Hand-over note, robot grinding enquiry

The customer supplies end effectors to builders of robot grinding cells. They want a compliant grinding spindle for a six-axis robot: it grinds castings and welds that never lie quite where the program expects, so the wheel has to give way and keep its push. They expect to take 300 a year.

**Grinding**
- 2.2 kW at a nominal 12,000 rpm, 2.6 N·m peak. The cell's inverter gives three-phase 220 V, up to 400 Hz.
- ER20 collet nose (ISO 15488). Their diamond wheel is 106 x 22 mm with a 22.23 mm bore; wheel and arbor weigh up to 1.5 kg.
- They grind with the rim, now and then lightly with the face.

**Giving way**
- 5° in any sideways direction, 10 mm straight back, and back to centre by itself.
- Side force at the wheel set from the cell between 40 and 200 N, in any attitude.
- It must survive 250 N sideways at the wheel.

**Fitting in**
- Their plate has two 10 mm dowels 178 mm apart, and an M8 bolt 19 mm ahead of each, toward the wheel. Spindle axis at most 100 mm above the plate.
- Without wheel and cable: 220 mm wide, 210 high, 390 long. At most 13 kg with the wheel.
- The cell offers air at 0.05 to 0.63 MPa through 6 mm tube. There is no coolant line.
- Grit and metal dust, 5 to 40 °C, two shifts. IP64 for the electrics and the moving parts.
- Robot cables break, so their fitters must be able to change the cable without opening the motor.

**Money**
- Cost to make under €2,800, tooling under €15,000 in all.

We would build it as any precision machinery firm does: our own machining, grinding and assembly, with regular suppliers for castings, forgings, sheet metal, profiles, plastics, rubber, printed parts, heat treatment and coatings.

---

**One ring, one set of cylinders, both motions**

The spindle has to tilt, retreat and push back with a force set from the cell. Air is there, so air is the spring. The hard case is 200 N sideways at a wheel about 200 mm ahead of wherever the spindle pivots: 40 N·m to hold, inside a housing that must stay under a 100 mm axis height.

My first idea is a fixed ball pivot with radial cylinders 50 mm behind it. That needs 200 x 201 / 50 = 804 N, a cylinder of just over 40 mm on each of four sides. The force is then 1.4 times higher on the diagonal, where two cylinders push, and the 10 mm retreat still needs its own slide.

Instead I put a flat ring round the spindle and press it forward onto a flat seat. A side load rocks the ring on its rim; a central end load pushes it straight back. With a rocking radius of 60 mm, the far edge lifts 120 x sin 5° = 10.5 mm at full tilt, almost the travel that the retreat wants anyway. One stroke serves both, the rim resists equally all round, and the seat finds the centre again.

The wheel's middle lies 201 mm from the pivot, so 200 N there takes 200 x 201 / 60 = 670 N on the ring. A single annular piston cannot follow a ring that tilts, so I use eight separate ones on a 118 mm circle. Eight of 13 mm give 669 N at 0.63 MPa, with nothing over for weight and friction. I take 14 mm: 1,232 mm², 776 N. A light spring behind each adds 4.7 N and keeps the piston on the ring when the air is off. The range is 100 to 815 N on the ring, or 30 to 243 N at the wheel.

The steel piston heads have 0.2 mm a side in their bores, so only a PTFE guide ring and a U-cup touch the aluminium. The stems run in a bronze wear ring. Its raised rim, 108 mm across, stops both motions: 10 mm straight back, and (60 + 54) x sin 5° = 9.9 mm on the tilt. Seat and floating ring are hardened steel, because at full tilt the whole force stands on a short piece of rim.

**Holding it sideways with little friction**

Something must carry the side load and the motor's torque while the ring slides and tilts. A crowned ring running in the housing bore would press on the side that lifts, and rub there over the full 10.5 mm. Under an upright or a level load, the gimbal pins that carry it slide only as far as the centre retreats, 5.2 mm, and turn at 3 to 4 mm radius. A slim ring carries four pins in four axial grooves. The two side pins have round heads, take upright loads and let the gimbal pitch. The upper and lower pins have 14 mm long key heads, which take level loads and keep the gimbal from cocking; their journals give the yaw. The grooves are hardened liners bonded into the aluminium. At the upper and lower pins the gimbal is 5 mm thick and a 7 mm hole takes most of its 12 mm width, so it is 42CrMo4 at 30 HRC.

**A motor that moves with the wheel**

A motor fixed behind the float would lighten the part that moves. But its shaft would need a joint that bends 5° and slides 10 mm at 12,000 rpm: one more thing to wear, to balance and to find length for. So the motor rides in the floating spindle, inside an 80 mm sleeve. A bought frameless four-pole induction motor, 62 x 100 mm, runs at 12,000 rpm from 400 Hz and gives 2,200 / 1,257 = 1.75 N·m. No reducer is needed.

Two 7005 bearings, back to back, locate the shaft at the nose. With 250 N at the wheel they carry 250 x 270.5 / 174.5 = 388 N, and the rear pair of 7002 carries 138 N. The rear pair slides against a wave spring, since shaft and aluminium housing grow differently by about 0.14 mm when hot. The most stressed turning section is the arbor's 10 mm shank: 250 N x 19 mm / 98 mm³ = 48 MPa.

I estimate 390 W of loss at full power. There is no coolant line, and compressed air would flow all shift, so a fan on the shaft blows about 8 l/s along 24 fins between stator housing and sleeve. The passage is about 550 mm², which makes 14.5 m/s. At an estimated 5.7 W/K the body runs 390 / 5.7 = 68 K above the room. At low speed the fan does less, so a 150 °C thermistor in the winding stops the drive.

The air stays outside the motor room. A greased labyrinth closes that room in front and a dry PTFE lip behind. Rubber boots close both ends of the float housing.

**Made for 300 a year**

With €15,000 for tooling, a die-cast housing is out. Block, front ring and covers are turned from 6061 tube and milled, then anodised. Tooling money goes only where shape demands it: the two boots of hydrogenated nitrile, compression moulded with 1 mm walls, and the finned profile of the stator housing, which is sawn, bored and turned. The terminal box, with its curved lead duct, is printed in PA12, which needs no mould. Bearings, seals, collet, fan, connector and motor are catalogue parts.

**Cable, assembly, service**

One 7 mm cable enters through a gland in the tail and ends in a plug inside a sealed box. From its socket the leads pass the fan in a closed duct and enter the motor room through a lug of the rear carrier. The gland's end swings about 14 mm at full tilt, so the cable needs a loose loop outside.

The pistons go into the block from the rear, and it is leak-tested as a unit. The spindle is built and balanced separately. A slit cone clamps the floating ring on the sleeve, against a collar that fixes the tool point. The spindle is lowered nose first into the front ring with its four pins in sight, and the block closes over it. Boots, hot-surface signs and wheel come last. For a new cable the fitter removes three tail screws, unplugs the old one and undoes its gland.

**Check against the brief**

- Power and speed: met by the motor's rating; under load the speed drops by the slip. Peak torque: to be tested, since 2.6 N·m is an estimate. Heat at full power in a 40 °C room: to be tested; the sum gives 108 °C, about the limit for plain nitrile at the boots' necks, which grip the warm sleeve. So the boots are hydrogenated nitrile, good for about 150 °C, its stiffness to be tested. So hot a sleeve also burns a fitter's hand: its two bare ends carry hot-surface signs, and the manual tells him to let it cool or wear heat-proof gloves. The manual also has the cell's gate stay locked until the wheel has coasted to rest, for a time to be found by test with the power cut.
- ER20 and wheel: met; the rim runs at 67 m/s, under the wheel's 80.
- 5° and 10 mm: met, but they share one stroke. At full tilt no retreat is left; at 8 mm back, 2.1° remain. An end load off the axis tilts the spindle as well.
- Return to centre: missed at 0.05 MPa with a 1.5 kg wheel and arbor pointing obliquely up, where the weight takes about 32 N at the wheel and the ring holds only 30. To be tested at that pressure with the wheel pointing straight up, where the floating part's estimated 8 kg take 80 of the 100 N on the ring. Without air the nose droops: the wheel's weight alone makes 3.0 N·m, the springs hold 2.3. Off the work the cell must set at least 0.1 MPa, which holds (123 + 38) x 60 / 201 = 48 N.
- Side force: 200 N is to be tested. With the wheel pointing obliquely up, weight takes up to 32 N (24 N from the push along the axis, 21 N across it, since the spindle is nose-heavy even without the wheel), which leaves 243 - 32 = 211 N before the friction of seals and pins. 40 N is missed with the wheel pointing down, where (100 + 80) x 60 / 201 = 54 N, and with the axis level and the wheel pressing down, where 30 N plus 21 N of weight makes 51; obliquely down it is 30 + 32 = 62 N. Question to the customer: can light work, with rim or face, avoid these attitudes? The springs also stiffen as they close, adding 63 N on the ring over 10 mm, and about 15 N at the wheel at full tilt. With 7 N from the boots, the least force there is 30 + 15 + 7 = 52 N even before weight, so 40 N needs softer springs, still to be worked out.
- Use of that force: if the drag is 0.3 of the push, rated torque turns the full-size wheel at only 1.75 / 0.053 / 0.3 = 110 N. At 200 N it would take 3.2 N·m, more than the peak. The customer must say whether smaller wheels will do for that push; if not, it needs a stronger motor. Face grinding needs a wheel with grit on its face; the one drawn has it on rim and front face, and the customer's own must too. A common nut on a loose flange would stand 9 mm ahead of the face, and only edges and narrow seams could be reached. So one flanged nut, 8 mm thick and tapped for balancing screws, lies in the wheel's 9 mm dish, 1 mm behind the face. The stud ends flush with it, so a wheel with a thicker web than the 13 mm drawn would leave it too little thread. Question to the customer: has their wheel this web and dish? The manual has it tightened to 30 N·m with a pin spanner. With friction of 0.12 in the thread and at 17 mm radius under so wide a nut, each kN takes 3.2 N·m. That presses with 30 / 3.2 = 9.4 kN, about 65 MPa in the threads, and the same friction at 15 mm radius on the arbor's flange alone holds 17 N·m, six times the peak torque. Face grinding works only near 0.05 MPa and in the first millimetre or so of retreat, before the springs stiffen, and not with the wheel pointing down, where the weight makes the push 180 N.
- 250 N: shank and bearings hold by the sums above: even tripled for the notch at the collet's mouth, 48 MPa makes 144, against about 270 that unhardened 42CrMo4 bears in turning bending, and the bearings' static ratings are several kN. The M8 bolts bear their share: a downward load tips the foot over its front edge, 7.8 mm ahead of them, which makes 250 x 222 / 7.8 / 2 = 3.6 kN each, against a proof load of 21 kN in class 8.8. The gimbal is to be proof-tested.
- Plate and air tube: met, with 10 mm dowel holes 178 mm apart, M8 holes 19 mm ahead of them and an elbow for 6 mm tube. Axis height 88 mm, of 100 allowed: met.
- Envelope: met, 200 wide, 189 high over the air elbow, 349 long with the retreat, against 220, 210 and 390.
- Mass: met. I budget 10.4 kg with the wheel; adding up the pieces gives nearer 11.6, or 11.9 with a 1.5 kg wheel and arbor, still under 13.
- IP64: missed for the fan, which turns in the open cooling air; to be tested for terminal box, motor room and float housing. Question to the customer: may the fan stay open, as on any fan-cooled motor?
- Two shifts: life not shown. The bearing grease's life at such heat and speed has to be worked out before release, and the wear of seals and boots tested.
- Cable change: met, since the plug lies in the tail's box, outside the motor room.
- Cost and tooling: not costed; both must be priced against €2,800 and €15,000 before release. Turned housings, catalogue parts and the printed box serve them.

design.py (build123d, millimetres) builds the pieces and their assembly, and ends with product, the parts list, where each made piece names the folder of its shop programs. Its other words: bodies: what moves as one, the first standing still; joins: how the copies of a body hold; joints: a tree, each at 0 in the pose drawn; after: joints that move first; holds_by: the pair that keeps a setting, or hand, or load; flexible: thin and springy; stops: copies that meet at the end of a range; followers: pushed along until they touch; springs: their two ends; cables: drawn only; order: each copy with the way it comes from, and how far; show: about six seconds of the product at work; stands: false if it is held, hung or bolted down; mounted: what a wall, door or bench holds; slings: cloth or cord fast to two bodies; part_of: the larger machine; carries: the load of its use; yearly: how many are made in a year; spec: the ratings, loads, sizes and flows of such a product; turn: leaves its place by turning; drives: what moves each axis; tools: tool points with their payload; tolerances: datums, sizes and fits that matter, by piece. Part 1 of 3:

FILE: design.py
"""Floating grinding spindle: a 2.2 kW ER20 spindle that tilts 5 degrees and retreats 10 mm against eight air pistons."""
from math import acos, atan2, cos, degrees, radians, sin, sqrt, tan
from random import Random

from build123d import *

# Stations (_X) run along the spindle toward the wheel, from the housing's middle seam.
# Round pieces are built along their own Z; their X lies across the product and their Y points up.

AXIS_HEIGHT = 88
FLOAT, TILT = 10, 5
EDGE = 0.4
CLOSED = 0.04  # slit clamps are drawn so much under what they grip
PITCH = {3: 0.5, 4: 0.7, 5: 0.8, 6: 1}
CLEAR = {3: 3.4, 4: 4.5, 6: 6.6, 8: 9}
COUNTERBORE = {3: 6, 4: 8, 6: 11}
CAP_HEAD = {3: (5.5, 2.5), 4: (7, 3), 6: (10, 5)}  # ISO 4762: head diameter, key
SUNK_HEAD = {3: (6.7, 2), 4: (9, 2.5)}  # ISO 10642: head diameter, key
SUNK_UNDER = 0.2  # a countersunk head lies so far under its face

# Housing
HOUSING_D, BLOCK_L, RING_L = 168, 35, 45
FRONT_COVER_T, REAR_COVER_T, COVER_EDGE = 7, 6, 1.5
SCREW_CIRCLE, SCREWS, HEAD_SINK = 152, 8, 4.2
BETWEEN = 180 / SCREWS  # pistons, housing screws and rear cover screws stand between the front cover's
COVER_SCREW_L, COVER_TAP = 10, 9.5
HOUSING_SCREW_L, HOUSING_SINK = 45, 8
COVER_OPENING = 134
PASSAGE_D = 94  # room for the sleeve to swing
CAVITY_D, CAVITY_L, SPIGOT_L, SPIGOT_PLAY = 144, 30, 2, 0.08
LID_D, LID_DEPTH = 143, 1.5  # the rear cover's pilot closes the cylinders
DOWEL_D, DOWEL_L, DOWEL_HOLE, DOWEL_ANGLE = 5, 10, 5.5, 45
PORT_X, PORT_FLAT_W, PORT_FLAT_DEPTH, PORT_THREAD, PORT_TAP = -21, 13, 1, 5, 6  # M5 air port
FEED_D = 4
GALLERY_W, GALLERY_DEPTH = 4, 2.5
SEAL_CORD, SEAL_GROOVE_W, SEAL_GROOVE_DEPTH, GALLERY_SEALS = 2, 2.6, 1.55, (97, 135)  # O-ring bores
VENT_X, VENT_ANGLE, VENT_D, FILTER_D, FILTER_T = 12, 315, 5, 8, 4

# Foot
FOOT_L, FOOT_W, EAR_T, RISER_SPAN, RISER_H, RISER_FILLET = 200, BLOCK_L - 0.4, 15, 144, 24, 5
EAR_SPAN, EAR_PITCH, EAR_DOWEL_D, EAR_DOWEL_LEAD = 178, 19, 10, 1.2
FOOT_FLAT, CRADLE_R = 77, HOUSING_D / 2 + 0.5  # from the axis
FOOT_SCREW_SPAN, FOOT_SCREW_PITCH, FOOT_SINK, FOOT_SCREW_L, FOOT_TAP, FOOT_DOWEL_SPAN = 28, 16, 6.4, 14, 11.5, 50
FOOT_RIM = 2.5  # the block's rim ahead of the foot's seat closes the lower liner's pocket
FOOT_X, FOOT_SEAT = -BLOCK_L / 2, AXIS_HEIGHT - FOOT_FLAT

# Pistons
PISTONS, PISTON_CIRCLE, CYLINDER_D, STEM_HOLE = 8, 118, 14, 6
PISTON_D, STEM_D, PISTON_L, TIP_R = CYLINDER_D - 0.4, STEM_HOLE - 0.04, 11, 8
PISTON_GROOVE_D, PISTON_GROOVE_W, PISTON_GROOVE_AT, CUP_L = 10, 3, 2, 2.5  # for a 14 x 10 U-cup
BAND_GROOVE_D, BAND_W, BAND_AT, BAND_PLAY = 10.9, 2.5, 7, 0.06  # for a 2.5 x 1.55 guide ring, ISO 10766
PISTON_REST, PISTON_STROKE = 0.5, 11
SPRING_D, SPRING_WIRE, SPRING_COILS, SPRING_FREE, SPRING_PILOT_D, SPRING_PILOT_L = 12, 0.9, 6, 27, 10, 2
WEAR_D, WEAR_X, WEAR_T, RIM_D, RIM_H, BREATHER_D, BREATHER_CIRCLE = 134, -1, 4, 108, 2, 2, 128
WEAR_SCREWS, SUNK_SCREW_L, SUNK_TAP = 4, 12, 10
PISTON_X = WEAR_X - PISTON_REST
SPRING_X = LID_DEPTH - BLOCK_L
SPRING_FITTED = PISTON_X - PISTON_L - SPRING_X

# Floating ring and gimbal
FLOAT_X = WEAR_X + WEAR_T + RIM_H + FLOAT
FLOAT_D, FLOAT_BORE, FLOAT_T, ROCK_D, FLOAT_FLAT = 124, 91, 12, 120, 61.5
PIVOT_X, SEAT_X = FLOAT_X + FLOAT_T / 2, FLOAT_X + FLOAT_T
SEAT_D, SEAT_BORE, SEAT_T = 125, 113, 6
ROCK_LIFT = round(ROCK_D / 2 * sin(radians(TILT)), 2)  # the centre retreats so far at full tilt
GIMBAL_D, GIMBAL_BORE, GUIDE_SEAT, PIVOT_SEAT = 141, 127, 70, 69
THRUST_FLAT, THRUST_W, THRUST_CORNER, THRUST_PLAY = 64, 19, 3.5, 0.1
GROOVE_W, GROOVE_DEPTH, GROOVE_CORNER, FLARE_L, FLARE_W = 8, 5.5, 0.5, 1.5, 1
PIN_D, PIN_DOME_R, PIN_PRESS, PIN_PLAY = 6, 6, 0.03, 0.04
PIVOT_PLAY = PIN_PLAY + PIN_PRESS  # the bush closes as it is pressed in
GUIDE_HEAD_D, GUIDE_HEAD_L, GUIDE_SHANK_L = GROOVE_W - PIN_PLAY, 6.5, 6.5
KEY_D, KEY_W, KEY_H, PIVOT_NECK_D, PIVOT_NECK_L, PIVOT_SHANK_L = 14, GROOVE_W - 0.06, 7, 7, 4.7, 12.5
BUSH_D, BUSH_L, BUSH_FLANGE_D, BUSH_FLANGE_T = 8, 6, 11, THRUST_FLAT - FLOAT_FLAT - THRUST_PLAY
LINER_W, LINER_FACE, LINER_BACK, LINER_CORNER = 24, 71.5, 79.5, 4.5
BOND = 0.1  # glue line
LINER_T, LINER_L = LINER_BACK - BOND - LINER_FACE, CAVITY_L - SPIGOT_L - 2 * BOND

# Cone clamp
CLAMP_D, CLAMP_FLANGE_T, CLAMP_SPIGOT_L, CLAMP_SCREWS, CLAMP_SCREW_L = 109, 10, 11, 6, 12
CONE_D, CONE_TAPER, CONE_GAP, CONE_FLANGE_T, SLIT_W = 88, 1 / 5, 1.5, 4, 3.2
CLAMP_CIRCLE, FLOAT_CIRCLE, FLOAT_SCREW_L, JACK_ANGLE = 99, 101, 20, 75
CONE_X, CONE_L = SEAT_X + CLAMP_FLANGE_T, CLAMP_FLANGE_T + CLAMP_SPIGOT_L
COLLAR_D, COLLAR_L, COLLAR_X = 83, 4, CONE_X + CONE_GAP - CONE_L  # the sleeve's collar bears on the cone's end
SLEEVE_PIN_D, SLEEVE_PIN_L, SLEEVE_PIN_X = 3, 8, COLLAR_X + 2.5
SLEEVE_PIN_FLOOR = COLLAR_D / 2 - SLEEVE_PIN_L

# Boots
BOOT_WALL, BOOT_BEAD, BOOT_GRIP, BOOT_SQUEEZE = 1, 2, 1, 0.4
BOOT_RIM_D, BOOT_RIM_BORE, BOOT_RIM_DEPTH, BOOT_ROOM_X = 141, 128, 3.6, 36
BOOT_X = RING_L - BOOT_RIM_DEPTH
BIG_ROLL_D, BIG_ROLL_X, BIG_ROLL_R = 132, 60.5, 11
SMALL_ROLL_D, SMALL_ROLL_X, SMALL_ROLL_R = 102, 67, 5
NECK_D, NECK_X, GARTER_D, GARTER_GRIP, GARTER_XS = 88, 75, 1.5, 0.3, (69.3, 71.6)
LAND_D, LAND_BORE, LAND_H = 141, 123, BOOT_BEAD - BOOT_SQUEEZE
BOOT_RING_BORE, BOOT_RING_T, BOOT_RING_CIRCLE, BOOT_SCREW_L, BOOT_TAP = 115, 3, 132, 8, 6
CREST_D, CREST_R, FOLD_D, FOLD_L, VALLEY_R, VALLEY_L = 114, 3.7, 99, 13, 2.5, 1.5
REAR_NECK_BORE, REAR_GRIP_AT, REAR_GARTER_AT, REAR_NECK_L = 85, 11, 14, 17
REAR_FACE_X = -BLOCK_L - REAR_COVER_T

# Spindle body
SLEEVE_D, SLEEVE_BORE, SLEEVE_X, SLEEVE_END_X = 80, 77, -80, 118
SIGN_SIDE, SIGN_T, SIGN_XS = 20, 0.2, (-78, 88)  # hot-surface signs on the sleeve's bare ends
SHRINK = 0.03
CORE_D, CORE_X, CORE_REAR_BORE = SLEEVE_BORE + SHRINK, -51, 60
ROOT_D, LUGS, LUG_ANGLE, LUG_W, LUG_FILLET = 70, 4, 45, 11, 3.5
FINS, FIN_W, FIN_PITCH = 6, 1.2, 10.5  # in each cooling channel; degrees
LUG_CIRCLE, LUG_COUNTERBORE, LUG_SCREW_L = 69, 7.5, 16
FLANGE_T, NOSE_D, NOSE_END_X, NOSE_GROOVE_D, NOSE_GROOVE_W = 12, 61, 152, 60, 1
STATOR_D, STATOR_BORE, STATOR_X, STATOR_L = 62, 35, -15, 100
STATOR_SEAT = STATOR_D - 0.1  # shrunk on at 150 C; 0.04 of grip is left at 100 C
WINDING_D, WINDING_BORE, WINDING_L = 54, 40, 17  # the heads keep 3 from all metal round them
AIR_GAP, ROTOR_BORE, END_RING_BORE, END_RING_L = 0.3, 22, 27.6, 6
SLOTS, SLOT_CIRCLE, SLOT_L, SLOT_W, SLOT_MOUTH = 24, 45, 7.5, 2.8, 1.4
CARRIER_X, CARRIER_LIP_D, CARRIER_PLAY = 106, 41, 0.04
FRONT_BEARING, REAR_BEARING = (25, 47, 12), (15, 32, 9)  # 7005 and 7002
FRONT_BEARING_X, SPACER_L, INNER_SPACER_D, OUTER_SPACER_BORE = 110, 8, 31, 41
STACK_END_X = FRONT_BEARING_X + 2 * FRONT_BEARING[2] + SPACER_L
CAP_THREAD, CAP_PITCH, RELIEF_W = 50, 1, 2.5
NOSE_CAP_D, NOSE_CAP_FACE_D, NOSE_CAP_END_X, LABYRINTH = 57, 45, 157, 0.35
NOSE_CAP_GAP = 0.2  # under its flange, so that it clamps the bearings
LOCKNUT_D, LOCKNUT_END_X = 37, 159.5
LOCKNUT_STEP, LABYRINTH_GAP, LABYRINTH_DEPTH, LABYRINTH_W = 7, 0.5, 1, 1.5
LABYRINTH_GROOVES = ((INNER_SPACER_D, 3.5), (LOCKNUT_D, 8.5), (LOCKNUT_D, 11.5))  # on which diameter, and where
LOCKNUT_BORE, LOCKNUT_THREAD_AT, LOCKNUT_THREAD_L = 25.5, 3, 13  # the thread is shorter than the shaft's neck, which it has to cross
PIN_HOLE_D, PIN_HOLE_DEPTH, CAP_PIN_CIRCLE, LOCKNUT_PIN_CIRCLE = 2.5, 3.5, 42, 31  # for a pin spanner
REAR_FLANGE_D, REAR_FLANGE_T, REAR_SPIGOT_L, REAR_SCREW_L = SLEEVE_BORE - 0.3, 12, 4, 20
REAR_HUB_D, REAR_HUB_L, REAR_LIP_D = 37, 17, 21
SHAFT_SEAL = (20, 35, 5)  # for a seat and a land to DIN 3760
REAR_CARRIER_X = CORE_X - REAR_FLANGE_T
REAR_BEARING_X, WAVE_L, REAR_SEAT = REAR_CARRIER_X + SHAFT_SEAL[2] + 0.5, 2.5, REAR_BEARING[1] + 0.02
WAVE_X = REAR_BEARING_X + 2 * REAR_BEARING[2]
SLINGER_D, SLINGER_BORE, SLINGER_LAND, SLINGER_T = 37, REAR_BEARING[0] + 0.03, 6, 7.5
TAIL_L, TAIL_ROUND, GLAND_THREAD, GLAND_PITCH, GLAND_L, CABLE_D = 27, 2.5, 18, 1.5, 29, 7
TAIL_SPIGOT_L, TAIL_BORE, TAIL_WALL, GLAND_WALL, BOX_SEAT_D = 5, 74, 8, 4, 56
INLETS, INLET_D, INLET_CIRCLE = 24, 7, 66  # places; three of them take the screws
TAIL_SCREWS, TAIL_CIRCLE, TAIL_SINK, TAIL_SCREW_L, TAIL_TAP = 3, 64, 5, 45, 7
TAIL_END_X = SLEEVE_X - TAIL_L

# Terminal box and leads
BOX_PLAY, ROOM_D, ROOM_FLOOR_X, ROOM_FLOOR_T = 0.2, 50.5, -89.5, 1.5
BOX_X = TAIL_END_X + GLAND_WALL + BOX_PLAY
BOX_SEAL_BORE, BOX_SEAL_CORD, BOX_GROOVE_X, BOX_GROOVE_W = 53.5, 1.5, BOX_X + 1, 2
SHROUD_X, SHROUD_T, EYE_D, STRUTS, STRUT_W = -82.5, 2, 42, 6, 1.5
LEG_AT, LEG_W, LEG_ANGLES = 32.5, 4, (210, 330)
DUCT_AT, DUCT_W, DUCT_H, DUCT_CORNER, DUCT_WALL = 33.4, 8.6, 4.2, 1.5, 1.1  # inside sizes
NOZZLE_W, NOZZLE_L, SEALANT, LEAD_WAY_W = 6.2, 3, 0.3, 7
CONNECTOR_W, CONNECTOR_H, CONNECTOR_L, SOCKET_BODY_L, PLUG_NOSE_L, CONTACT_PITCH = 10, 8, 24, 16, 7, 3
CLIP_T, CLIP_L, CLIP_BARB = 1.2, 5, 0.4
LEAD_D, SENSOR_LEAD_D, LEAD_PITCH, LEAD_AT, LEAD_BEND, LOOP_R, CONNECTOR_ANGLE = 1.8, 1, 1.9, 25.5, 6.4, 8.5, 40
THERMISTOR_D, THERMISTOR_L, THERMISTOR_AT = 3, 8, (-LEAD_PITCH / 2, 22)
EARTH_SCREW_L, EARTH_TAP, EARTH_LUG_T, WASHER_T = 6, 6.5, 0.8, 0.5
EARTH_BEND, EARTH_HEADING, BARREL_ANGLE, BARREL_L, BARREL_AT = 5.5, -27, 45, 5, (6, 1.5)

# Shaft and tool
SHAFT_X, FAN_BORE, FAN_X, FAN_D, FAN_BLADES, BLADE_L, BLADE_END = -80, 12, -70.5, 58, 11, 16, 9
REAR_THREAD_PITCH, REAR_NUT_D, REAR_NUT_L = 1, 25, 5  # KM 2, DIN 981
REAR_NUT_X = REAR_BEARING_X - SLINGER_T
REAR_RELIEF_X, FRONT_RELIEF_X = REAR_NUT_X + 1.5, STACK_END_X - 0.5
SHAFT_REAR_D, SHAFT_COLLAR_D = 20, 30
ROTOR_GRIP, FAN_GRIP = 0.05, 0.04  # the seats are so much over the bores
JOURNAL_BAND = 0.003  # each way, for P4 bearings
BALANCE_D, BALANCE_HUB_D, BALANCE_L = 33, 27, 14
ROTOR_SEAT_X, ROTOR_SEAT_END_X = STATOR_X - BALANCE_L - 1, STATOR_X + STATOR_L + BALANCE_L
NOSE_THREAD, NOSE_PITCH, SHAFT_NECK_D, THREAD_X, SHAFT_END_X = 25, 1.5, 23, 174, 192  # ER20, ISO 15488
TAPER_D, TAPER_ANGLE, SOCKET_D, SOCKET_L = 20, 8, 13, 30  # ER20, ISO 15488
TAPER_L = (TAPER_D - SOCKET_D) / 2 / tan(radians(TAPER_ANGLE))  # it runs into the bore: the collet goes 3.6 in to close by 1
SPANNER_AF, SPANNER_X, SPANNER_L, SPANNER_ANGLE = 21, 161.5, 11, 45
NUT_X, NUT_D, NUT_L, NUT_AF, NUT_HEX_L, NUT_ANGLE = 183, 34, 20, 30, 10, 40
NUT_THREAD_L = 13
COLLET_L, SHANK_D, SHANK_L = 31.5, 10, 32
ARBOR_X, ARBOR_AF, ARBOR_T, ARBOR_ANGLE = 205, 36, 6, 8
WHEEL_D, WHEEL_W, WHEEL_ROUND, WHEEL_RECESS = 106, 22, 2.5, 2
GRAIN, GRAIN_H, GRAIN_ROWS, GRAINS, FACE_ROWS = 2.2, 0.3, 7, 120, (90.8, 97)  # grit; the rows on the face by diameter
WHEEL_BORE, WHEEL_PLAY, WHEEL_WEB, WHEEL_BOSS_D, WHEEL_DISH_D = 22.23, 0.02, 13, 44, 86
ARBOR_SPIGOT_L = 9
TRIMS, TRIM_THREAD, TRIM_CIRCLE, SPANNER_HOLE_D = 8, 5, 35, 5.3  # places: six threads for balancing screws, and two holes for a pin spanner
STUD_THREAD, STUD_PITCH, STUD_RELIEF_D, STUD_RELIEF_W = 14, 1.5, 11.7, 3
WHEEL_NUT_D, WHEEL_NUT_L, WHEEL_NUT_ANGLE = 44, 8, 31  # it lies 1 behind the wheel's face
ARBOR_END = ARBOR_T + WHEEL_WEB + WHEEL_NUT_L
WHEEL_X = ARBOR_X + ARBOR_T

# Air elbow for 6 mm tube
ELBOW_BASE, ELBOW_D, ELBOW_H, ELBOW_AF, ELBOW_HEAD, ELBOW_AXIS, ELBOW_SOCKET_D, ELBOW_REACH = 3, 10, 11.5, 8, 3.5, 9.5, 12.5, 20
ELBOW_RING_L, TUBE_D = 2, 6

UP, DOWN = (Align.CENTER, Align.CENTER, Align.MIN), (Align.CENTER, Align.CENTER, Align.MAX)
BACK = Rot(180, 0, 0)


class Round(float):
    """Marks a corner of a section that is rounded rather than chamfered."""


def half_section(*corners):
    """The sketch of a round piece: corners (diameter, z), with a chamfer or a Round as third number."""
    with BuildSketch(Plane.XZ) as sketch:
        with BuildLine():
            Polyline(*[(d / 2, z) for d, z, *_ in corners], close=True)
        make_face()
        for d, z, size in (corner for corner in corners if len(corner) == 3):
            vertex = sketch.vertices().sort_by_distance((d / 2, z, 0))[0]
            (fillet if isinstance(size, Round) else chamfer)(vertex, float(size))
    return sketch.sketch


def ring_section(bore, d, length, edge=EDGE):
    return half_section((bore, 0, edge), (d, 0, edge), (d, length, edge), (bore, length, edge))


def face_groove(d, width, z):
    """The sketch of a ring groove with the mean diameter d."""
    with BuildSketch(Plane.XY.offset(z)) as sketch:
        Circle((d + width) / 2)
        Circle((d - width) / 2, mode=Mode.SUBTRACT)
    return sketch.sketch


def drill(d, depth, lead=0):
    """A hole down from each current location, with a lead-in chamfer."""
    Cylinder(d / 2, depth, align=DOWN, mode=Mode.SUBTRACT)
    if lead:
        Cone(d / 2, d / 2 + lead, lead, align=DOWN, mode=Mode.SUBTRACT)


def tap(d, depth):
    """A blind thread; its core hole goes three pitches deeper."""
    drill(d, depth)
    drill(d - PITCH[d], depth + 3 * PITCH[d])


def counterbore(d, sink, depth):
    drill(CLEAR[d], depth)
    drill(COUNTERBORE[d], sink)


def countersink(d, depth):
    drill(CLEAR[d], depth, (SUNK_HEAD[d][0] - CLEAR[d]) / 2 + SUNK_UNDER)


def top(z):
    return Pos(0, 0, z)


def underside(z):
    return Pos(0, 0, z) * Rot(180, 0, 0)


def circle(d, count, start=0):
    """Points of a hole circle."""
    return [(d / 2 * cos(radians(start + 360 * k / count)), d / 2 * sin(radians(start + 360 * k / count))) for k in range(count)]


def on_face(face, points):
    """Locations at these X, Y on a top or an underside."""
    return Locations(*[Pos(x, y) * face for x, y in points])


def radial(angle, r, z):
    """A place on the rim whose Z points outward, and whose X lies along the piece's axis."""
    return Rot(0, 0, angle) * Pos(r, 0, z) * Rot(0, 90, 0)


def grid(span_x, span_y):
    return [(i * span_x / 2, j * span_y / 2) for i, j in ((-1, -1), (1, -1), (1, 1), (-1, 1))]


def bend(angle, radius, toward):
    """A move along a lead that heads along Z: it bends toward X, turned by so many degrees about Z."""
    return Rot(0, 0, toward) * Pos(radius, 0, 0) * Rot(0, angle, 0) * Pos(-radius, 0, 0) * Rot(0, 0, -toward)


def way(start, *moves):
    """The places along a bundle of leads: its start, and the end of each move."""
    places = [start]
    for move in moves:
        places.append(places[-1] * move)
    return places


def heading(place):
    return Plane(place).z_dir


FRONT_COVER_HOLES = circle(SCREW_CIRCLE, SCREWS)
HOUSING_HOLES = circle(SCREW_CIRCLE, SCREWS, BETWEEN)
DOWEL_AT = circle(SCREW_CIRCLE, 1, DOWEL_ANGLE)[0]
CYLINDERS = circle(PISTON_CIRCLE, PISTONS, BETWEEN)
BREATHERS = circle(BREATHER_CIRCLE, PISTONS, BETWEEN)
WEAR_HOLES = circle(PISTON_CIRCLE, WEAR_SCREWS, 45)
FEED_AT = (0, PISTON_CIRCLE / 2)
FOOT_SCREW_HOLES = grid(FOOT_SCREW_PITCH, FOOT_SCREW_SPAN)
FOOT_DOWEL_HOLES = [(0, -FOOT_DOWEL_SPAN / 2), (0, FOOT_DOWEL_SPAN / 2)]
EAR_DOWEL_HOLES = [(-EAR_PITCH / 2, side * EAR_SPAN / 2) for side in (-1, 1)]
EAR_BOLT_HOLES = [(EAR_PITCH / 2, side * EAR_SPAN / 2) for side in (-1, 1)]
FLOAT_HOLES = circle(FLOAT_CIRCLE, CLAMP_SCREWS)
FLOATING_RING_HOLES = circle(FLOAT_CIRCLE, CLAMP_SCREWS, LUG_ANGLE)  # the clamp is turned so that its slit meets the sleeve's pin
CLAMP_HOLES = circle(CLAMP_CIRCLE, CLAMP_SCREWS, 180 / CLAMP_SCREWS)
JACK_HOLES = circle(CLAMP_CIRCLE, 2, JACK_ANGLE)
BOOT_RING_HOLES = circle(BOOT_RING_CIRCLE, SCREWS)
LUG_HOLES = circle(LUG_CIRCLE, LUGS, LUG_ANGLE)
REAR_LUG_HOLES = LUG_HOLES[1:]  # the leads pass through the first lug
TAIL_HOLES = circle(TAIL_CIRCLE, TAIL_SCREWS)
INLET_HOLES = [hole for k, hole in enumerate(circle(INLET_CIRCLE, INLETS)) if k % (INLETS // TAIL_SCREWS)]
TRIM_HOLES = circle(TRIM_CIRCLE, TRIMS)
FIN_ANGLES = [FIN_PITCH * (k - (FINS - 1) / 2) for k in range(FINS)]
CAP_PIN_HOLES, LOCKNUT_PIN_HOLES = circle(CAP_PIN_CIRCLE, 2), circle(LOCKNUT_PIN_CIRCLE, 2)
GUIDE_ANGLES, PIVOT_ANGLES = (0, 180), (90, 270)

# The six leads lie in two rows of three. Their way is laid out with the duct on +Y and z as the station; BOX_TURN turns it to the first lug.
BOX_TURN = LUG_ANGLE - 90
ROOM_X, MOTOR_ROOM_X = ROOM_FLOOR_X - CONNECTOR_H / 2, CORE_X + REAR_SPIGOT_L
JOG = degrees(acos(1 - (DUCT_AT - LEAD_AT) / (2 * LEAD_BEND)))
CARRIER_WAY = way(Pos(0, LEAD_AT, MOTOR_ROOM_X) * BACK, bend(JOG, LEAD_BEND, 270), bend(JOG, LEAD_BEND, 90))
DUCT_WAY = way(Pos(0, DUCT_AT, REAR_CARRIER_X) * BACK, top(REAR_CARRIER_X - ROOM_X - LEAD_BEND), bend(90, LEAD_BEND, 90), top(DUCT_AT - LEAD_BEND - ROOM_D / 2 + 1))
SOCKET_AT = DUCT_WAY[-1] * bend(CONNECTOR_ANGLE, LOOP_R, 0)
PLUG_AT = SOCKET_AT * top(CONNECTOR_L)
TO_GLAND = ((PLUG_AT * Pos(-LOOP_R, 0, 0)).inverse() * top(ROOM_X)).position  # from the centre of the cable's slack loop
LOOP_RUN = sqrt(TO_GLAND.length ** 2 - LOOP_R ** 2)
LOOP = degrees(atan2(TO_GLAND.Z, TO_GLAND.X) - atan2(LOOP_RUN, LOOP_R)) % 360
CABLE_WAY = way(PLUG_AT, *3 * [bend(LOOP / 3, LOOP_R, 180)], top(LOOP_RUN - LEAD_BEND), bend(90, LEAD_BEND, 270))
BARREL_MOUTH = (BARREL_AT[0] + BARREL_L * cos(radians(BARREL_ANGLE)), BARREL_AT[1] + BARREL_L * sin(radians(BARREL_ANGLE)))
EARTH_START = Pos(LEAD_PITCH, LEAD_AT - LEAD_PITCH / 2, MOTOR_ROOM_X) * Rot(0, 0, EARTH_HEADING)
EARTH_WAY = way(EARTH_START * top(BARREL_MOUTH[1] - EARTH_BEND * sin(radians(BARREL_ANGLE + 90))), *2 * [bend((BARREL_ANGLE + 90) / 2, EARTH_BEND, 0)])
EARTH_LUG_AT = Rot(0, 0, BOX_TURN) * EARTH_START * Pos(EARTH_BEND * (1 - cos(radians(BARREL_ANGLE + 90))) + BARREL_MOUTH[0], 0, 0)
EARTH_AT = tuple(EARTH_LUG_AT.position)[:2]


# ---- Housing


def foot_outline():
    """The foot seen along the spindle: two ears, and a cradle with a flat seat for the block."""
    with BuildSketch(Plane.YZ) as outline:
        Rectangle(FOOT_L, EAR_T, align=(Align.CENTER, Align.MIN))
        Rectangle(RISER_SPAN, RISER_H, align=(Align.CENTER, Align.MIN))
        fillet([v for v in outline.vertices() if abs(abs(v.X) - RISER_SPAN / 2) + abs(v.Y - EAR_T) < 1e-3], RISER_FILLET)
        with Locations((0, AXIS_HEIGHT)):
            Circle(CRADLE_R, mode=Mode.SUBTRACT)
        Rectangle(FOOT_L, FOOT_SEAT, align=(Align.CENTER, Align.MIN))
        fillet([v for v in outline.vertices() if abs(v.Y - FOOT_SEAT) < 1e-3 and abs(v.X) < RISER_SPAN / 2], 6)
        chamfer([v for v in outline.vertices() if abs(v.X) > FOOT_L / 2 - 1e-3 and v.Y in (0, EAR_T)], EDGE)
    return outline.sketch


def make_foot():
    with BuildPart() as foot:
        extrude(foot_outline(), FOOT_W / 2, both=True)
        with BuildSketch(Plane.YZ.offset(FOOT_W / 2)), Locations((0, AXIS_HEIGHT)):  # room for the block's rim
            Circle(CRADLE_R)
        extrude(amount=-FOOT_RIM, mode=Mode.SUBTRACT)
        with on_face(top(EAR_T), EAR_DOWEL_HOLES):
            drill(EAR_DOWEL_D, EAR_T, EAR_DOWEL_LEAD)
        with on_face(top(EAR_T), EAR_BOLT_HOLES):
            drill(CLEAR[8], EAR_T)
        with on_face(underside(0), FOOT_SCREW_HOLES):
            counterbore(6, FOOT_SINK, FOOT_SEAT)
        with on_face(top(FOOT_SEAT), FOOT_DOWEL_HOLES):
            drill(DOWEL_D, DOWEL_HOLE, EDGE)
    return foot.part


def make_cylinder_block():
    spigot = CAVITY_D - SPIGOT_PLAY
    with BuildPart() as block:
        revolve(half_section(
            (PASSAGE_D, SPRING_X, EDGE), (LID_D, SPRING_X), (LID_D, -BLOCK_L, EDGE), (HOUSING_D, -BLOCK_L, EDGE), (HOUSING_D, 0, EDGE),
            (spigot, 0), (spigot, SPIGOT_L, EDGE), (WEAR_D, SPIGOT_L, EDGE), (WEAR_D, WEAR_X), (PASSAGE_D, WEAR_X, EDGE)), Axis.Z)
        with on_face(underside(SPRING_X), CYLINDERS):
            drill(CYLINDER_D, BLOCK_L, EDGE)
        for bore in GALLERY_SEALS:
            extrude(face_groove(bore + SEAL_CORD, SEAL_GROOVE_W, SPRING_X), SEAL_GROOVE_DEPTH, mode=Mode.SUBTRACT)
        # Air port on its flat, and the feed from it to the gallery
        with on_face(underside(SPRING_X), [FEED_AT]):
            drill(FEED_D, PORT_X - SPRING_X + FEED_D)
        with Locations(radial(90, HOUSING_D / 2 - PORT_FLAT_DEPTH, PORT_X)):
            Box(PORT_FLAT_W, HOUSING_D, PORT_FLAT_DEPTH, align=UP, mode=Mode.SUBTRACT)
            drill(PORT_THREAD, PORT_TAP)
            drill(PORT_THREAD - PITCH[PORT_THREAD], HOUSING_D / 2 - PORT_FLAT_DEPTH - FEED_AT[1])
        # Seat for the foot
        with Locations(radial(270, FOOT_FLAT, FOOT_X)):
            with Locations((FOOT_RIM, 0)):
                Box(BLOCK_L, HOUSING_D, HOUSING_D, align=UP, mode=Mode.SUBTRACT)
            with Locations(*FOOT_SCREW_HOLES):
                tap(6, FOOT_TAP)
            with Locations(*FOOT_DOWEL_HOLES):
                drill(DOWEL_D, DOWEL_HOLE, EDGE)
        for face in (top(0), underside(-BLOCK_L)):
            with on_face(face, HOUSING_HOLES):
                tap(4, COVER_TAP)
        with on_face(top(WEAR_X), WEAR_HOLES):
            tap(4, SUNK_TAP)
        with on_face(top(0), [DOWEL_AT]):
            drill(DOWEL_D, DOWEL_HOLE, EDGE)
    return block.part


def make_front_ring():
    seat_floor = SEAT_X + SEAT_T
    with BuildPart() as ring:
        revolve(half_section(
            (CAVITY_D, 0, 0.6), (HOUSING_D, 0, EDGE), (HOUSING_D, RING_L, EDGE), (BOOT_RIM_D, RING_L, EDGE), (BOOT_RIM_D, BOOT_X),
            (BOOT_RIM_BORE, BOOT_X, 0.6), (BOOT_RIM_BORE, BOOT_ROOM_X + 1), (SEAT_BORE, BOOT_ROOM_X + 1, EDGE), (SEAT_BORE, seat_floor),
            (SEAT_D, seat_floor), (SEAT_D, CAVITY_L, EDGE), (CAVITY_D, CAVITY_L)), Axis.Z)
        with BuildSketch():  # pockets for the groove liners
            for angle in (GUIDE_ANGLES[0], PIVOT_ANGLES[0]):
                RectangleRounded(2 * LINER_BACK, LINER_W, LINER_CORNER, rotation=angle)
        extrude(amount=CAVITY_L, mode=Mode.SUBTRACT)
        with on_face(top(RING_L), FRONT_COVER_HOLES):
            tap(4, COVER_TAP)
        with on_face(top(RING_L), HOUSING_HOLES):
            counterbore(4, HOUSING_SINK, RING_L)
        with on_face(underside(0), [DOWEL_AT]):
            drill(DOWEL_D, DOWEL_HOLE, EDGE)
        with Locations(radial(VENT_ANGLE, HOUSING_D / 2, VENT_X)):
            drill(VENT_D, (HOUSING_D - CAVITY_D) / 2 + 1)
            drill(FILTER_D, FILTER_T + 0.5)
    return ring.part


def make_front_cover():
    spigot, spigot_l = BOOT_RIM_D - 0.1, BOOT_RIM_DEPTH - BOOT_BEAD + BOOT_SQUEEZE
    with BuildPart() as cover:
        revolve(half_section(
            (COVER_OPENING, -spigot_l, EDGE), (spigot, -spigot_l, EDGE), (spigot, 0), (HOUSING_D, 0, EDGE),
            (HOUSING_D, FRONT_COVER_T, COVER_EDGE), (COVER_OPENING, FRONT_COVER_T, EDGE)), Axis.Z)
        with on_face(top(FRONT_COVER_T), FRONT_COVER_HOLES):
            counterbore(4, HEAD_SINK, FRONT_COVER_T)
    return cover.part


def make_rear_cover():
    """The gallery in its pilot leads the air from the feed hole to all cylinders."""
    pilot, land = LID_D - 0.1, -REAR_COVER_T - LAND_H
    with BuildPart() as cover:
        revolve(half_section(
            (PASSAGE_D, LID_DEPTH, EDGE), (pilot, LID_DEPTH, EDGE), (pilot, 0), (HOUSING_D, 0, EDGE), (HOUSING_D, -REAR_COVER_T, COVER_EDGE),
            (LAND_D, -REAR_COVER_T), (LAND_D, land, EDGE), (LAND_BORE, land, EDGE), (LAND_BORE, -REAR_COVER_T), (PASSAGE_D, -REAR_COVER_T, 1)), Axis.Z)
        with on_face(underside(land), BOOT_RING_HOLES):
            tap(3, BOOT_TAP)
        extrude(face_groove(PISTON_CIRCLE, GALLERY_W, LID_DEPTH), -GALLERY_DEPTH, mode=Mode.SUBTRACT)
        with on_face(underside(-REAR_COVER_T), HOUSING_HOLES):
            counterbore(4, HEAD_SINK, REAR_COVER_T)
    return cover.part


def make_boot_ring():
    """Seats on the rear cover's land with z = 0, and squeezes the rear boot's rim by a fifth."""
    with BuildPart() as ring:
        revolve(half_section((BOOT_RING_BORE, 0, 0.6), (LAND_D, 0, EDGE), (LAND_D, -BOOT_RING_T, EDGE), (BOOT_RING_BORE, -BOOT_RING_T, 0.6)), Axis.Z)
        with on_face(underside(-BOOT_RING_T), BOOT_RING_HOLES):
            countersink(3, BOOT_RING_T)
    return ring.part


def make_wear_ring():
    """Guides and retains the pistons; its rim ends the float and the tilt."""
    d = WEAR_D - 0.06
    with BuildPart() as ring:
        revolve(half_section(
            (PASSAGE_D, 0, EDGE), (d, 0, 0.6), (d, WEAR_T, EDGE), (RIM_D, WEAR_T), (RIM_D, WEAR_T + RIM_H), (PASSAGE_D, WEAR_T + RIM_H, EDGE)), Axis.Z)
        with on_face(underside(0), CYLINDERS):
            drill(STEM_HOLE, WEAR_T, EDGE)
        with on_face(top(WEAR_T), BREATHERS):
            drill(BREATHER_D, WEAR_T)
        with on_face(top(WEAR_T), WEAR_HOLES):
            countersink(4, WEAR_T)
    return ring.part


def make_seat_ring():
    """Bonded in its bore; the air presses it on the shoulder."""
    with BuildPart() as ring:
        revolve(ring_section(SEAT_BORE, SEAT_D - BOND, SEAT_T, 0.6), Axis.Z)
    return ring.part


def groove_flank(stock=0):
    """One side of a liner's groove, with the flare that leads the pin in at each end."""
    x, y, flare = LINER_L / 2, GROOVE_W / 2, FLARE_L * (1 + stock / FLARE_W)
    return [(-x, y + FLARE_W), (flare - x, y - stock), (x - flare, y - stock), (x, y + FLARE_W)]


def make_groove_liner():
    """Its face lies on z = 0 and the groove runs along X. All four are bonded on one gauge, which sets the grooves in line."""
    with BuildPart() as liner:
        Box(LINER_L, LINER_W - 2 * BOND, LINER_T, align=DOWN)
        chamfer(liner.edges().filter_by(Axis.X).group_by(Axis.Z)[0], LINER_CORNER)
        with BuildSketch():
            Polygon(*[(-x, side * y) for side in (1, -1) for x, y in groove_flank()[::side]], align=None)
        extrude(amount=GROOVE_DEPTH, dir=(0, 0, -1), mode=Mode.SUBTRACT)
        floor = liner.edges().filter_by_position(Axis.Z, -GROOVE_DEPTH, -GROOVE_DEPTH + 0.1)
        fillet([edge for edge in floor if abs(edge.center().Y) > 1], GROOVE_CORNER)
    return liner.part


def dome_height(d, r):
    return r - sqrt(r * r - d * d / 4)


def domed_section(corners, d, end, r):
    """A section that closes on the axis at z = end with a dome of radius r over the diameter d."""
    with BuildSketch(Plane.XZ) as sketch:
        with BuildLine():
            rim = (d / 2, end - dome_height(d, r))
            Polyline((0, end), *[(across / 2, z) for across, z, *_ in corners], rim)
            RadiusArc(rim, (0, end), -r)
        make_face()
        for across, z, size in (corner for corner in corners if len(corner) == 3):
            chamfer(sketch.vertices().sort_by_distance((across / 2, z, 0))[0], size)
    return sketch.sketch


def make_piston():
    """The head's front face is z = 0; the tail stops the stroke on the rear cover. Only the guide ring and the seal touch the cylinder."""
    tail, pilot = -PISTON_L - SPRING_FITTED + PISTON_STROKE, -PISTON_L - SPRING_PILOT_L
    with BuildPart() as piston:
        revolve(domed_section([
            (0, tail), (STEM_HOLE, tail, EDGE), (STEM_HOLE, pilot), (SPRING_PILOT_D, pilot, EDGE), (SPRING_PILOT_D, -PISTON_L), (PISTON_D, -PISTON_L, EDGE),
            (PISTON_D, 0, 0.6), (STEM_D, 0)], STEM_D, FLOAT_X - PISTON_X, TIP_R), Axis.Z)
        for floor, at, width in ((PISTON_GROOVE_D, PISTON_GROOVE_AT, PISTON_GROOVE_W), (BAND_GROOVE_D, BAND_AT, BAND_W)):
            revolve(half_section((floor, -at), (CYLINDER_D, -at), (CYLINDER_D, -at - width), (floor, -at - width)), Axis.Z, mode=Mode.SUBTRACT)
    return piston.part


def make_piston_spring():
    with BuildPart() as spring:
        Cylinder(SPRING_D / 2, SPRING_FITTED, align=UP)
        Cylinder(SPRING_D / 2 - SPRING_WIRE, SPRING_FITTED, align=UP, mode=Mode.SUBTRACT)
    return spring.part


# ---- Gimbal, floating ring and clamp


def make_gimbal_ring():
    """Hangs by four pins in the grooves, and touches no liner itself, so it is free to grow with heat. Two flats in the bore take the thrust of the pivot bushes."""
    with BuildPart() as ring:
        revolve(half_section(*[(d, side * FLOAT_T / 2, EDGE) for d, side in ((GIMBAL_BORE, -1), (GIMBAL_D, -1), (GIMBAL_D, 1), (GIMBAL_BORE, 1))]), Axis.Z)
        with BuildSketch():
            RectangleRounded(THRUST_W, 2 * THRUST_FLAT, THRUST_CORNER)
        extrude(amount=FLOAT_T, both=True, mode=Mode.SUBTRACT)
        with Locations(*[radial(angle, GUIDE_SEAT, 0) for angle in GUIDE_ANGLES]):
            Box(2 * FLOAT_T, GIMBAL_D, FLOAT_T, align=UP, mode=Mode.SUBTRACT)
            drill(PIN_D, FLOAT_T, EDGE)
        with Locations(*[radial(angle, PIVOT_SEAT, 0) for angle in PIVOT_ANGLES]):
            Box(2 * FLOAT_T, KEY_W, FLOAT_T, align=UP, mode=Mode.SUBTRACT)  # this slot clocks the key
            drill(PIVOT_NECK_D, FLOAT_T, 0.3)
    return ring.part


def make_guide_pin():
    """Its round head slides and turns in a side groove, and takes the upright loads."""
    shank = PIN_D + PIN_PRESS
    with BuildPart() as pin:
        revolve(domed_section([(0, -GUIDE_SHANK_L), (shank, -GUIDE_SHANK_L, 0.5), (shank, 0), (GUIDE_HEAD_D, 0, 0.3)], GUIDE_HEAD_D, GUIDE_HEAD_L, PIN_DOME_R), Axis.Z)
    return pin.part


def make_pivot_pin():
    """The journal of the yaw axis. Its head is a key in the upper or lower groove: it takes the level loads on the centre plane, and keeps the gimbal square."""
    journal, neck = PIN_D - PIVOT_PLAY, PIVOT_NECK_D + PIN_PRESS
    with BuildPart() as pin:
        revolve(half_section(
            (0, -PIVOT_SHANK_L), (journal, -PIVOT_SHANK_L, 0.5), (journal, -PIVOT_NECK_L), (neck, -PIVOT_NECK_L, 0.3), (neck, 0), (KEY_D, 0, 0.3), (KEY_D, KEY_H, 0.6), (0, KEY_H)), Axis.Z)
        with PolarLocations(KEY_W / 2, 2, 90):
            Box(KEY_D, KEY_D, KEY_H, align=(Align.MIN, Align.CENTER, Align.MIN), mode=Mode.SUBTRACT)
    return pin.part


def make_pivot_bush():
    d = BUSH_D + PIN_PRESS
    with BuildPart() as bush:
        revolve(half_section((PIN_D, -BUSH_L), (d, -BUSH_L, 0.3), (d, 0), (BUSH_FLANGE_D, 0), (BUSH_FLANGE_D, BUSH_FLANGE_T, 0.3), (PIN_D, BUSH_FLANGE_T, 0.3)), Axis.Z)
    return bush.part


def make_floating_ring():
    """The pistons press on its rear face; it rocks on the rounded rim of its front face."""
    with BuildPart() as ring:
        revolve(half_section((FLOAT_BORE, 0, EDGE), (FLOAT_D, 0, EDGE), (FLOAT_D, FLOAT_T, Round((FLOAT_D - ROCK_D) / 2)), (FLOAT_BORE, FLOAT_T, 0.6)), Axis.Z)
        with on_face(underside(0), FLOATING_RING_HOLES):
            countersink(4, FLOAT_T)
        with Locations(*[radial(angle, FLOAT_FLAT, FLOAT_T / 2) for angle in PIVOT_ANGLES]):
            Box(2 * FLOAT_T, FLOAT_D, FLOAT_T, align=UP, mode=Mode.SUBTRACT)
            drill(BUSH_D, BUSH_L + 2, EDGE)
    return ring.part


def cone_d(z):
    """The clamp's cone, z ahead of the clamp seat's front face."""
    return CONE_D + CONE_TAPER * z


def make_clamp_seat():
    spigot, end = FLOAT_BORE - 0.06, -CONE_L
    with BuildPart() as seat:
        revolve(half_section(
            (cone_d(end), end), (spigot, end, 0.6), (spigot, -CLAMP_FLANGE_T), (CLAMP_D, -CLAMP_FLANGE_T, EDGE), (CLAMP_D, 0, EDGE), (CONE_D, 0)), Axis.Z)
        with on_face(top(0), CLAMP_HOLES + FLOAT_HOLES):
            drill(4, CLAMP_FLANGE_T)
    return seat.part


def make_tightening_ring():
    """A slit cone that stands on the sleeve's collar, with the pin in its slit: six screws draw the clamp seat over it, which closes it. Two jacking threads free it."""
    bore, end, face = SLEEVE_D - CLOSED, CONE_GAP - CONE_L, CONE_GAP + CONE_FLANGE_T
    with BuildPart() as ring:
        revolve(half_section(
            (bore, end, EDGE), (cone_d(end), end, EDGE), (cone_d(CONE_GAP), CONE_GAP), (CLAMP_D - 1, CONE_GAP, EDGE), (CLAMP_D - 1, face, EDGE),
            (bore, face, 0.6)), Axis.Z)
        with on_face(top(face), CLAMP_HOLES):
            drill(CLEAR[4], CONE_FLANGE_T)
        with on_face(top(face), JACK_HOLES):
            drill(4, CONE_FLANGE_T)
        Box(CLAMP_D, SLIT_W, CLAMP_D, align=(Align.MIN, Align.CENTER, Align.CENTER), mode=Mode.SUBTRACT)
    return ring.part


# ---- Boots


def make_front_boot():
    """Its rim lies on z = 0, under the front cover."""
    w, grip = BOOT_WALL, SLEEVE_D - 2 * BOOT_GRIP
    big, small, neck = BIG_ROLL_X - BOOT_X, SMALL_ROLL_X - BOOT_X, NECK_X - BOOT_X
    with BuildPart() as boot:
        revolve(half_section(
            (BIG_ROLL_D - 2 * w, 0), (BOOT_RIM_D - 0.4, 0), (BOOT_RIM_D - 0.4, BOOT_BEAD), (BIG_ROLL_D, BOOT_BEAD, Round(0.5)), (BIG_ROLL_D, big, Round(BIG_ROLL_R)),
            (SMALL_ROLL_D, big, Round(1)), (SMALL_ROLL_D, small, Round(SMALL_ROLL_R)), (NECK_D, small, Round(1)), (NECK_D, neck, Round(1.5)), (grip, neck, Round(0.5)),
            (grip, small - w, Round(2)), (SMALL_ROLL_D - 2 * w, small - w, Round(SMALL_ROLL_R - w)), (SMALL_ROLL_D - 2 * w, big - w, Round(1 + w)),
            (BIG_ROLL_D - 2 * w, big - w, Round(BIG_ROLL_R - w))), Axis.Z)
        with Locations(*[top(x - BOOT_X) for x in GARTER_XS]):
            Torus(NECK_D / 2 + GARTER_GRIP / 2, GARTER_D / 2, mode=Mode.SUBTRACT)
    return boot.part


def make_rear_boot():
    """Its rim lies on z = 0, the rear cover's face; its folds unroll as the spindle retreats."""
    w, grip, rim = BOOT_WALL, SLEEVE_D - 2 * BOOT_GRIP, LAND_BORE - 0.4
    with BuildPart() as boot:
        revolve(half_section(
            (CREST_D - 2 * w, 0), (rim, 0), (rim, -BOOT_BEAD), (CREST_D, -BOOT_BEAD, Round(0.5)), (CREST_D, -FOLD_L, Round(CREST_R)), (FOLD_D, -FOLD_L, Round(CREST_R)),
            (FOLD_D, -VALLEY_L - w, Round(VALLEY_R)), (NECK_D, -VALLEY_L - w, Round(VALLEY_R)), (NECK_D, -REAR_NECK_L, Round(1.5)), (grip, -REAR_NECK_L, Round(0.5)),
            (grip, -REAR_GRIP_AT, Round(1)), (REAR_NECK_BORE, -REAR_GRIP_AT, Round(1)), (REAR_NECK_BORE, -VALLEY_L, Round(VALLEY_R + w)), (FOLD_D + 2 * w, -VALLEY_L, Round(VALLEY_R + w)),
            (FOLD_D + 2 * w, w - FOLD_L, Round(CREST_R - w)), (CREST_D - 2 * w, w - FOLD_L, Round(CREST_R - w))), Axis.Z)
        with Locations(top(-REAR_GARTER_AT)):
            Torus(NECK_D / 2 + GARTER_GRIP / 2, GARTER_D / 2, mode=Mode.SUBTRACT)
    return boot.part

# ---- Spindle body


def make_sleeve():
    """Shrunk on the stator housing, then drilled, reamed and pinned with it; the collar sets the spindle's place in the clamp."""
    length, collar = SLEEVE_END_X - SLEEVE_X, COLLAR_X - SLEEVE_X
    with BuildPart() as sleeve:
        revolve(half_section(
            (SLEEVE_BORE, 0, 0.3), (SLEEVE_D, 0, 0.3), (SLEEVE_D, collar - COLLAR_L), (COLLAR_D, collar - COLLAR_L, 0.3), (COLLAR_D, collar, 0.3), (SLEEVE_D, collar),
            (SLEEVE_D, length, 0.3), (SLEEVE_BORE, length, 0.3)), Axis.Z)
        with Locations(radial(LUG_ANGLE, SLEEVE_D / 2, SLEEVE_PIN_X - SLEEVE_X)):
            drill(SLEEVE_PIN_D, SLEEVE_PIN_L)
    return sleeve.part


def lug_outline(d):
    """A disc with four lugs out to the diameter d; the cooling air passes between them."""
    with BuildSketch() as outline:
        Circle(ROOT_D / 2)
        with PolarLocations(0, LUGS, LUG_ANGLE):
            Rectangle(d, LUG_W, align=(Align.MIN, Align.CENTER))
        fillet([v for v in outline.vertices() if abs(Vector(v).length - ROOT_D / 2) < 1e-3 and min(abs(v.X), abs(v.Y)) > 1], LUG_FILLET)
        Circle(d / 2, mode=Mode.INTERSECT)
    return outline.sketch


def core_outline(d):
    """The stator housing's extruded outside: four lands for the screws, and fins between them."""
    with BuildSketch() as outline:
        Circle(ROOT_D / 2)
        with PolarLocations(0, LUGS, LUG_ANGLE):
            Rectangle(d, LUG_W, align=(Align.MIN, Align.CENTER))
        for angle in FIN_ANGLES:
            with PolarLocations(0, LUGS, angle):
                Rectangle(d, FIN_W, align=(Align.MIN, Align.CENTER))
        Circle(d / 2, mode=Mode.INTERSECT)
    return outline.sketch


def make_stator_housing():
    length, shoulder = SLEEVE_END_X - CORE_X, STATOR_X - CORE_X
    with BuildPart() as housing:
        extrude(core_outline(CORE_D), length)
        with Locations(top(length)):
            drill(STATOR_SEAT, length - shoulder, 0.6)
        with Locations(underside(0)):
            drill(CORE_REAR_BORE, shoulder, 0.6)
        with Locations(top(shoulder)):
            drill(CORE_REAR_BORE, 1, 0.3)
        for face, holes in ((top(length), LUG_HOLES), (underside(0), REAR_LUG_HOLES)):
            with on_face(face, holes):
                tap(4, SUNK_TAP)
        with Locations(radial(LUG_ANGLE, CORE_D / 2, SLEEVE_PIN_X - CORE_X)):
            drill(SLEEVE_PIN_D, CORE_D / 2 - SLEEVE_PIN_FLOOR + 0.5)
    return housing.part


def make_front_carrier():
    """The flange's rear face is z = 0."""
    spigot, bore = STATOR_SEAT - CARRIER_PLAY, FRONT_BEARING[1]
    rear, shoulder, stack, nose = (x - SLEEVE_END_X for x in (CARRIER_X, FRONT_BEARING_X, STACK_END_X, NOSE_END_X))
    with BuildPart() as carrier:
        extrude(lug_outline(SLEEVE_D), FLANGE_T)
        Cylinder(bore / 2, FLANGE_T, align=UP, mode=Mode.SUBTRACT)
        revolve(half_section(
            (CARRIER_LIP_D, rear, EDGE), (spigot, rear, 0.6), (spigot, FLANGE_T), (NOSE_GROOVE_D, FLANGE_T), (NOSE_GROOVE_D, FLANGE_T + NOSE_GROOVE_W),
            (NOSE_D, FLANGE_T + NOSE_GROOVE_W), (NOSE_D, nose, 0.8), (CAP_THREAD, nose),
            (CAP_THREAD, stack + RELIEF_W), (CAP_THREAD + EDGE, stack + RELIEF_W), (CAP_THREAD + EDGE, stack), (bore, stack), (bore, shoulder), (CARRIER_LIP_D, shoulder)), Axis.Z)
        with on_face(top(FLANGE_T), LUG_HOLES):
            drill(CLEAR[4], FLANGE_T)
            drill(LUG_COUNTERBORE, HEAD_SINK)
    return carrier.part


def make_nose_cap():
    """Screws into the carrier and clamps the outer rings; z = 0 bears on them. Its lip reaches in behind the locknut's rim."""
    bore, pilot, relief_d = LOCKNUT_D + 2 * LABYRINTH, FRONT_BEARING[1] + 1, CAP_THREAD - 1.6
    flange, end = NOSE_END_X + NOSE_CAP_GAP - STACK_END_X, NOSE_CAP_END_X - STACK_END_X
    lip, step = INNER_SPACER_D + 2 * LABYRINTH, LOCKNUT_STEP - LABYRINTH_GAP
    with BuildPart() as cap:
        revolve(half_section(
            (OUTER_SPACER_BORE, 0), (pilot - 1.4, 0, 0.3), (pilot - 1.4, RELIEF_W), (CAP_THREAD, RELIEF_W, 0.6), (CAP_THREAD, flange - 2), (relief_d, flange - 2),
            (relief_d, flange), (NOSE_CAP_D, flange), (NOSE_CAP_D, flange + 1), (NOSE_CAP_FACE_D, end), (bore, end),
            (bore, step), (lip, step, 0.3), (lip, 1.5), (OUTER_SPACER_BORE, 1.5)), Axis.Z)
        with on_face(top(end), CAP_PIN_HOLES):
            drill(PIN_HOLE_D, PIN_HOLE_DEPTH)
    return cap.part


def duct_section(width, more=0):
    """Across the duct's inside, or so much more all round."""
    with BuildSketch() as sketch:
        RectangleRounded(width + 2 * more, DUCT_H + 2 * more, DUCT_CORNER + more)
    return sketch.sketch


def lead_pocket():
    """The way in the rear carrier from the duct inward to the motor room, with the duct on +Y."""
    inner, outer = LEAD_AT - LEAD_WAY_W / 2, DUCT_AT + DUCT_H / 2 + SEALANT
    with BuildSketch() as sketch, Locations((0, (inner + outer) / 2)):
        RectangleRounded(LEAD_WAY_W, outer - inner, 3.2)
    return sketch.sketch


def make_rear_carrier():
    """The flange's front face is z = 0; the bearings slide in its bore, in front of the shaft seal."""
    spigot, bore, lip = CORE_REAR_BORE - CARRIER_PLAY, REAR_SEAT, WAVE_X + WAVE_L - CORE_X
    with BuildPart() as carrier:
        extrude(lug_outline(REAR_FLANGE_D), -REAR_FLANGE_T)
        revolve(half_section((0, 0), (spigot, 0), (spigot, REAR_SPIGOT_L, 0.6), (REAR_HUB_D, REAR_SPIGOT_L), (REAR_HUB_D, REAR_HUB_L, EDGE), (0, REAR_HUB_L)), Axis.Z)
        rear, turn = underside(-REAR_FLANGE_T), Rot(0, 0, BOX_TURN)
        with Locations(rear):
            drill(SHAFT_SEAL[1], SHAFT_SEAL[2], 0.6)
            drill(REAR_LIP_D, REAR_FLANGE_T + REAR_HUB_L)
        with Locations(underside(SHAFT_SEAL[2] - REAR_FLANGE_T)):
            drill(bore, REAR_FLANGE_T - SHAFT_SEAL[2] + lip, EDGE)
        with on_face(rear, REAR_LUG_HOLES):
            drill(CLEAR[4], REAR_FLANGE_T)
        with on_face(rear, TAIL_HOLES):
            tap(3, TAIL_TAP)
        with on_face(top(REAR_SPIGOT_L), [EARTH_AT]):
            tap(4, EARTH_TAP)
        extrude(turn * Pos(0, DUCT_AT, -REAR_FLANGE_T) * duct_section(NOZZLE_W, DUCT_WALL + SEALANT), NOZZLE_L + SEALANT, mode=Mode.SUBTRACT)
        extrude(turn * top(NOZZLE_L - REAR_FLANGE_T) * lead_pocket(), REAR_FLANGE_T + REAR_SPIGOT_L, mode=Mode.SUBTRACT)
    return carrier.part


def make_tail_cap():
    """Its shoulder, z = 0, bears on the sleeve. Its recess is the lid of the terminal box."""
    spigot, floor, recess = SLEEVE_BORE - 0.1, TAIL_WALL - TAIL_L, GLAND_WALL - TAIL_L
    with BuildPart() as cap:
        revolve(half_section(
            (GLAND_THREAD, -TAIL_L), (SLEEVE_D, -TAIL_L, Round(TAIL_ROUND)), (SLEEVE_D, 0, 0.3), (spigot, 0), (spigot, TAIL_SPIGOT_L, 0.5), (TAIL_BORE, TAIL_SPIGOT_L, 0.5),
            (TAIL_BORE, floor), (BOX_SEAT_D, floor, 0.6), (BOX_SEAT_D, recess), (GLAND_THREAD, recess)), Axis.Z)
        with on_face(underside(-TAIL_L), INLET_HOLES):
            drill(INLET_D, TAIL_WALL)
        with on_face(underside(-TAIL_L), TAIL_HOLES):
            counterbore(3, TAIL_SINK, TAIL_WALL)
    return cap.part
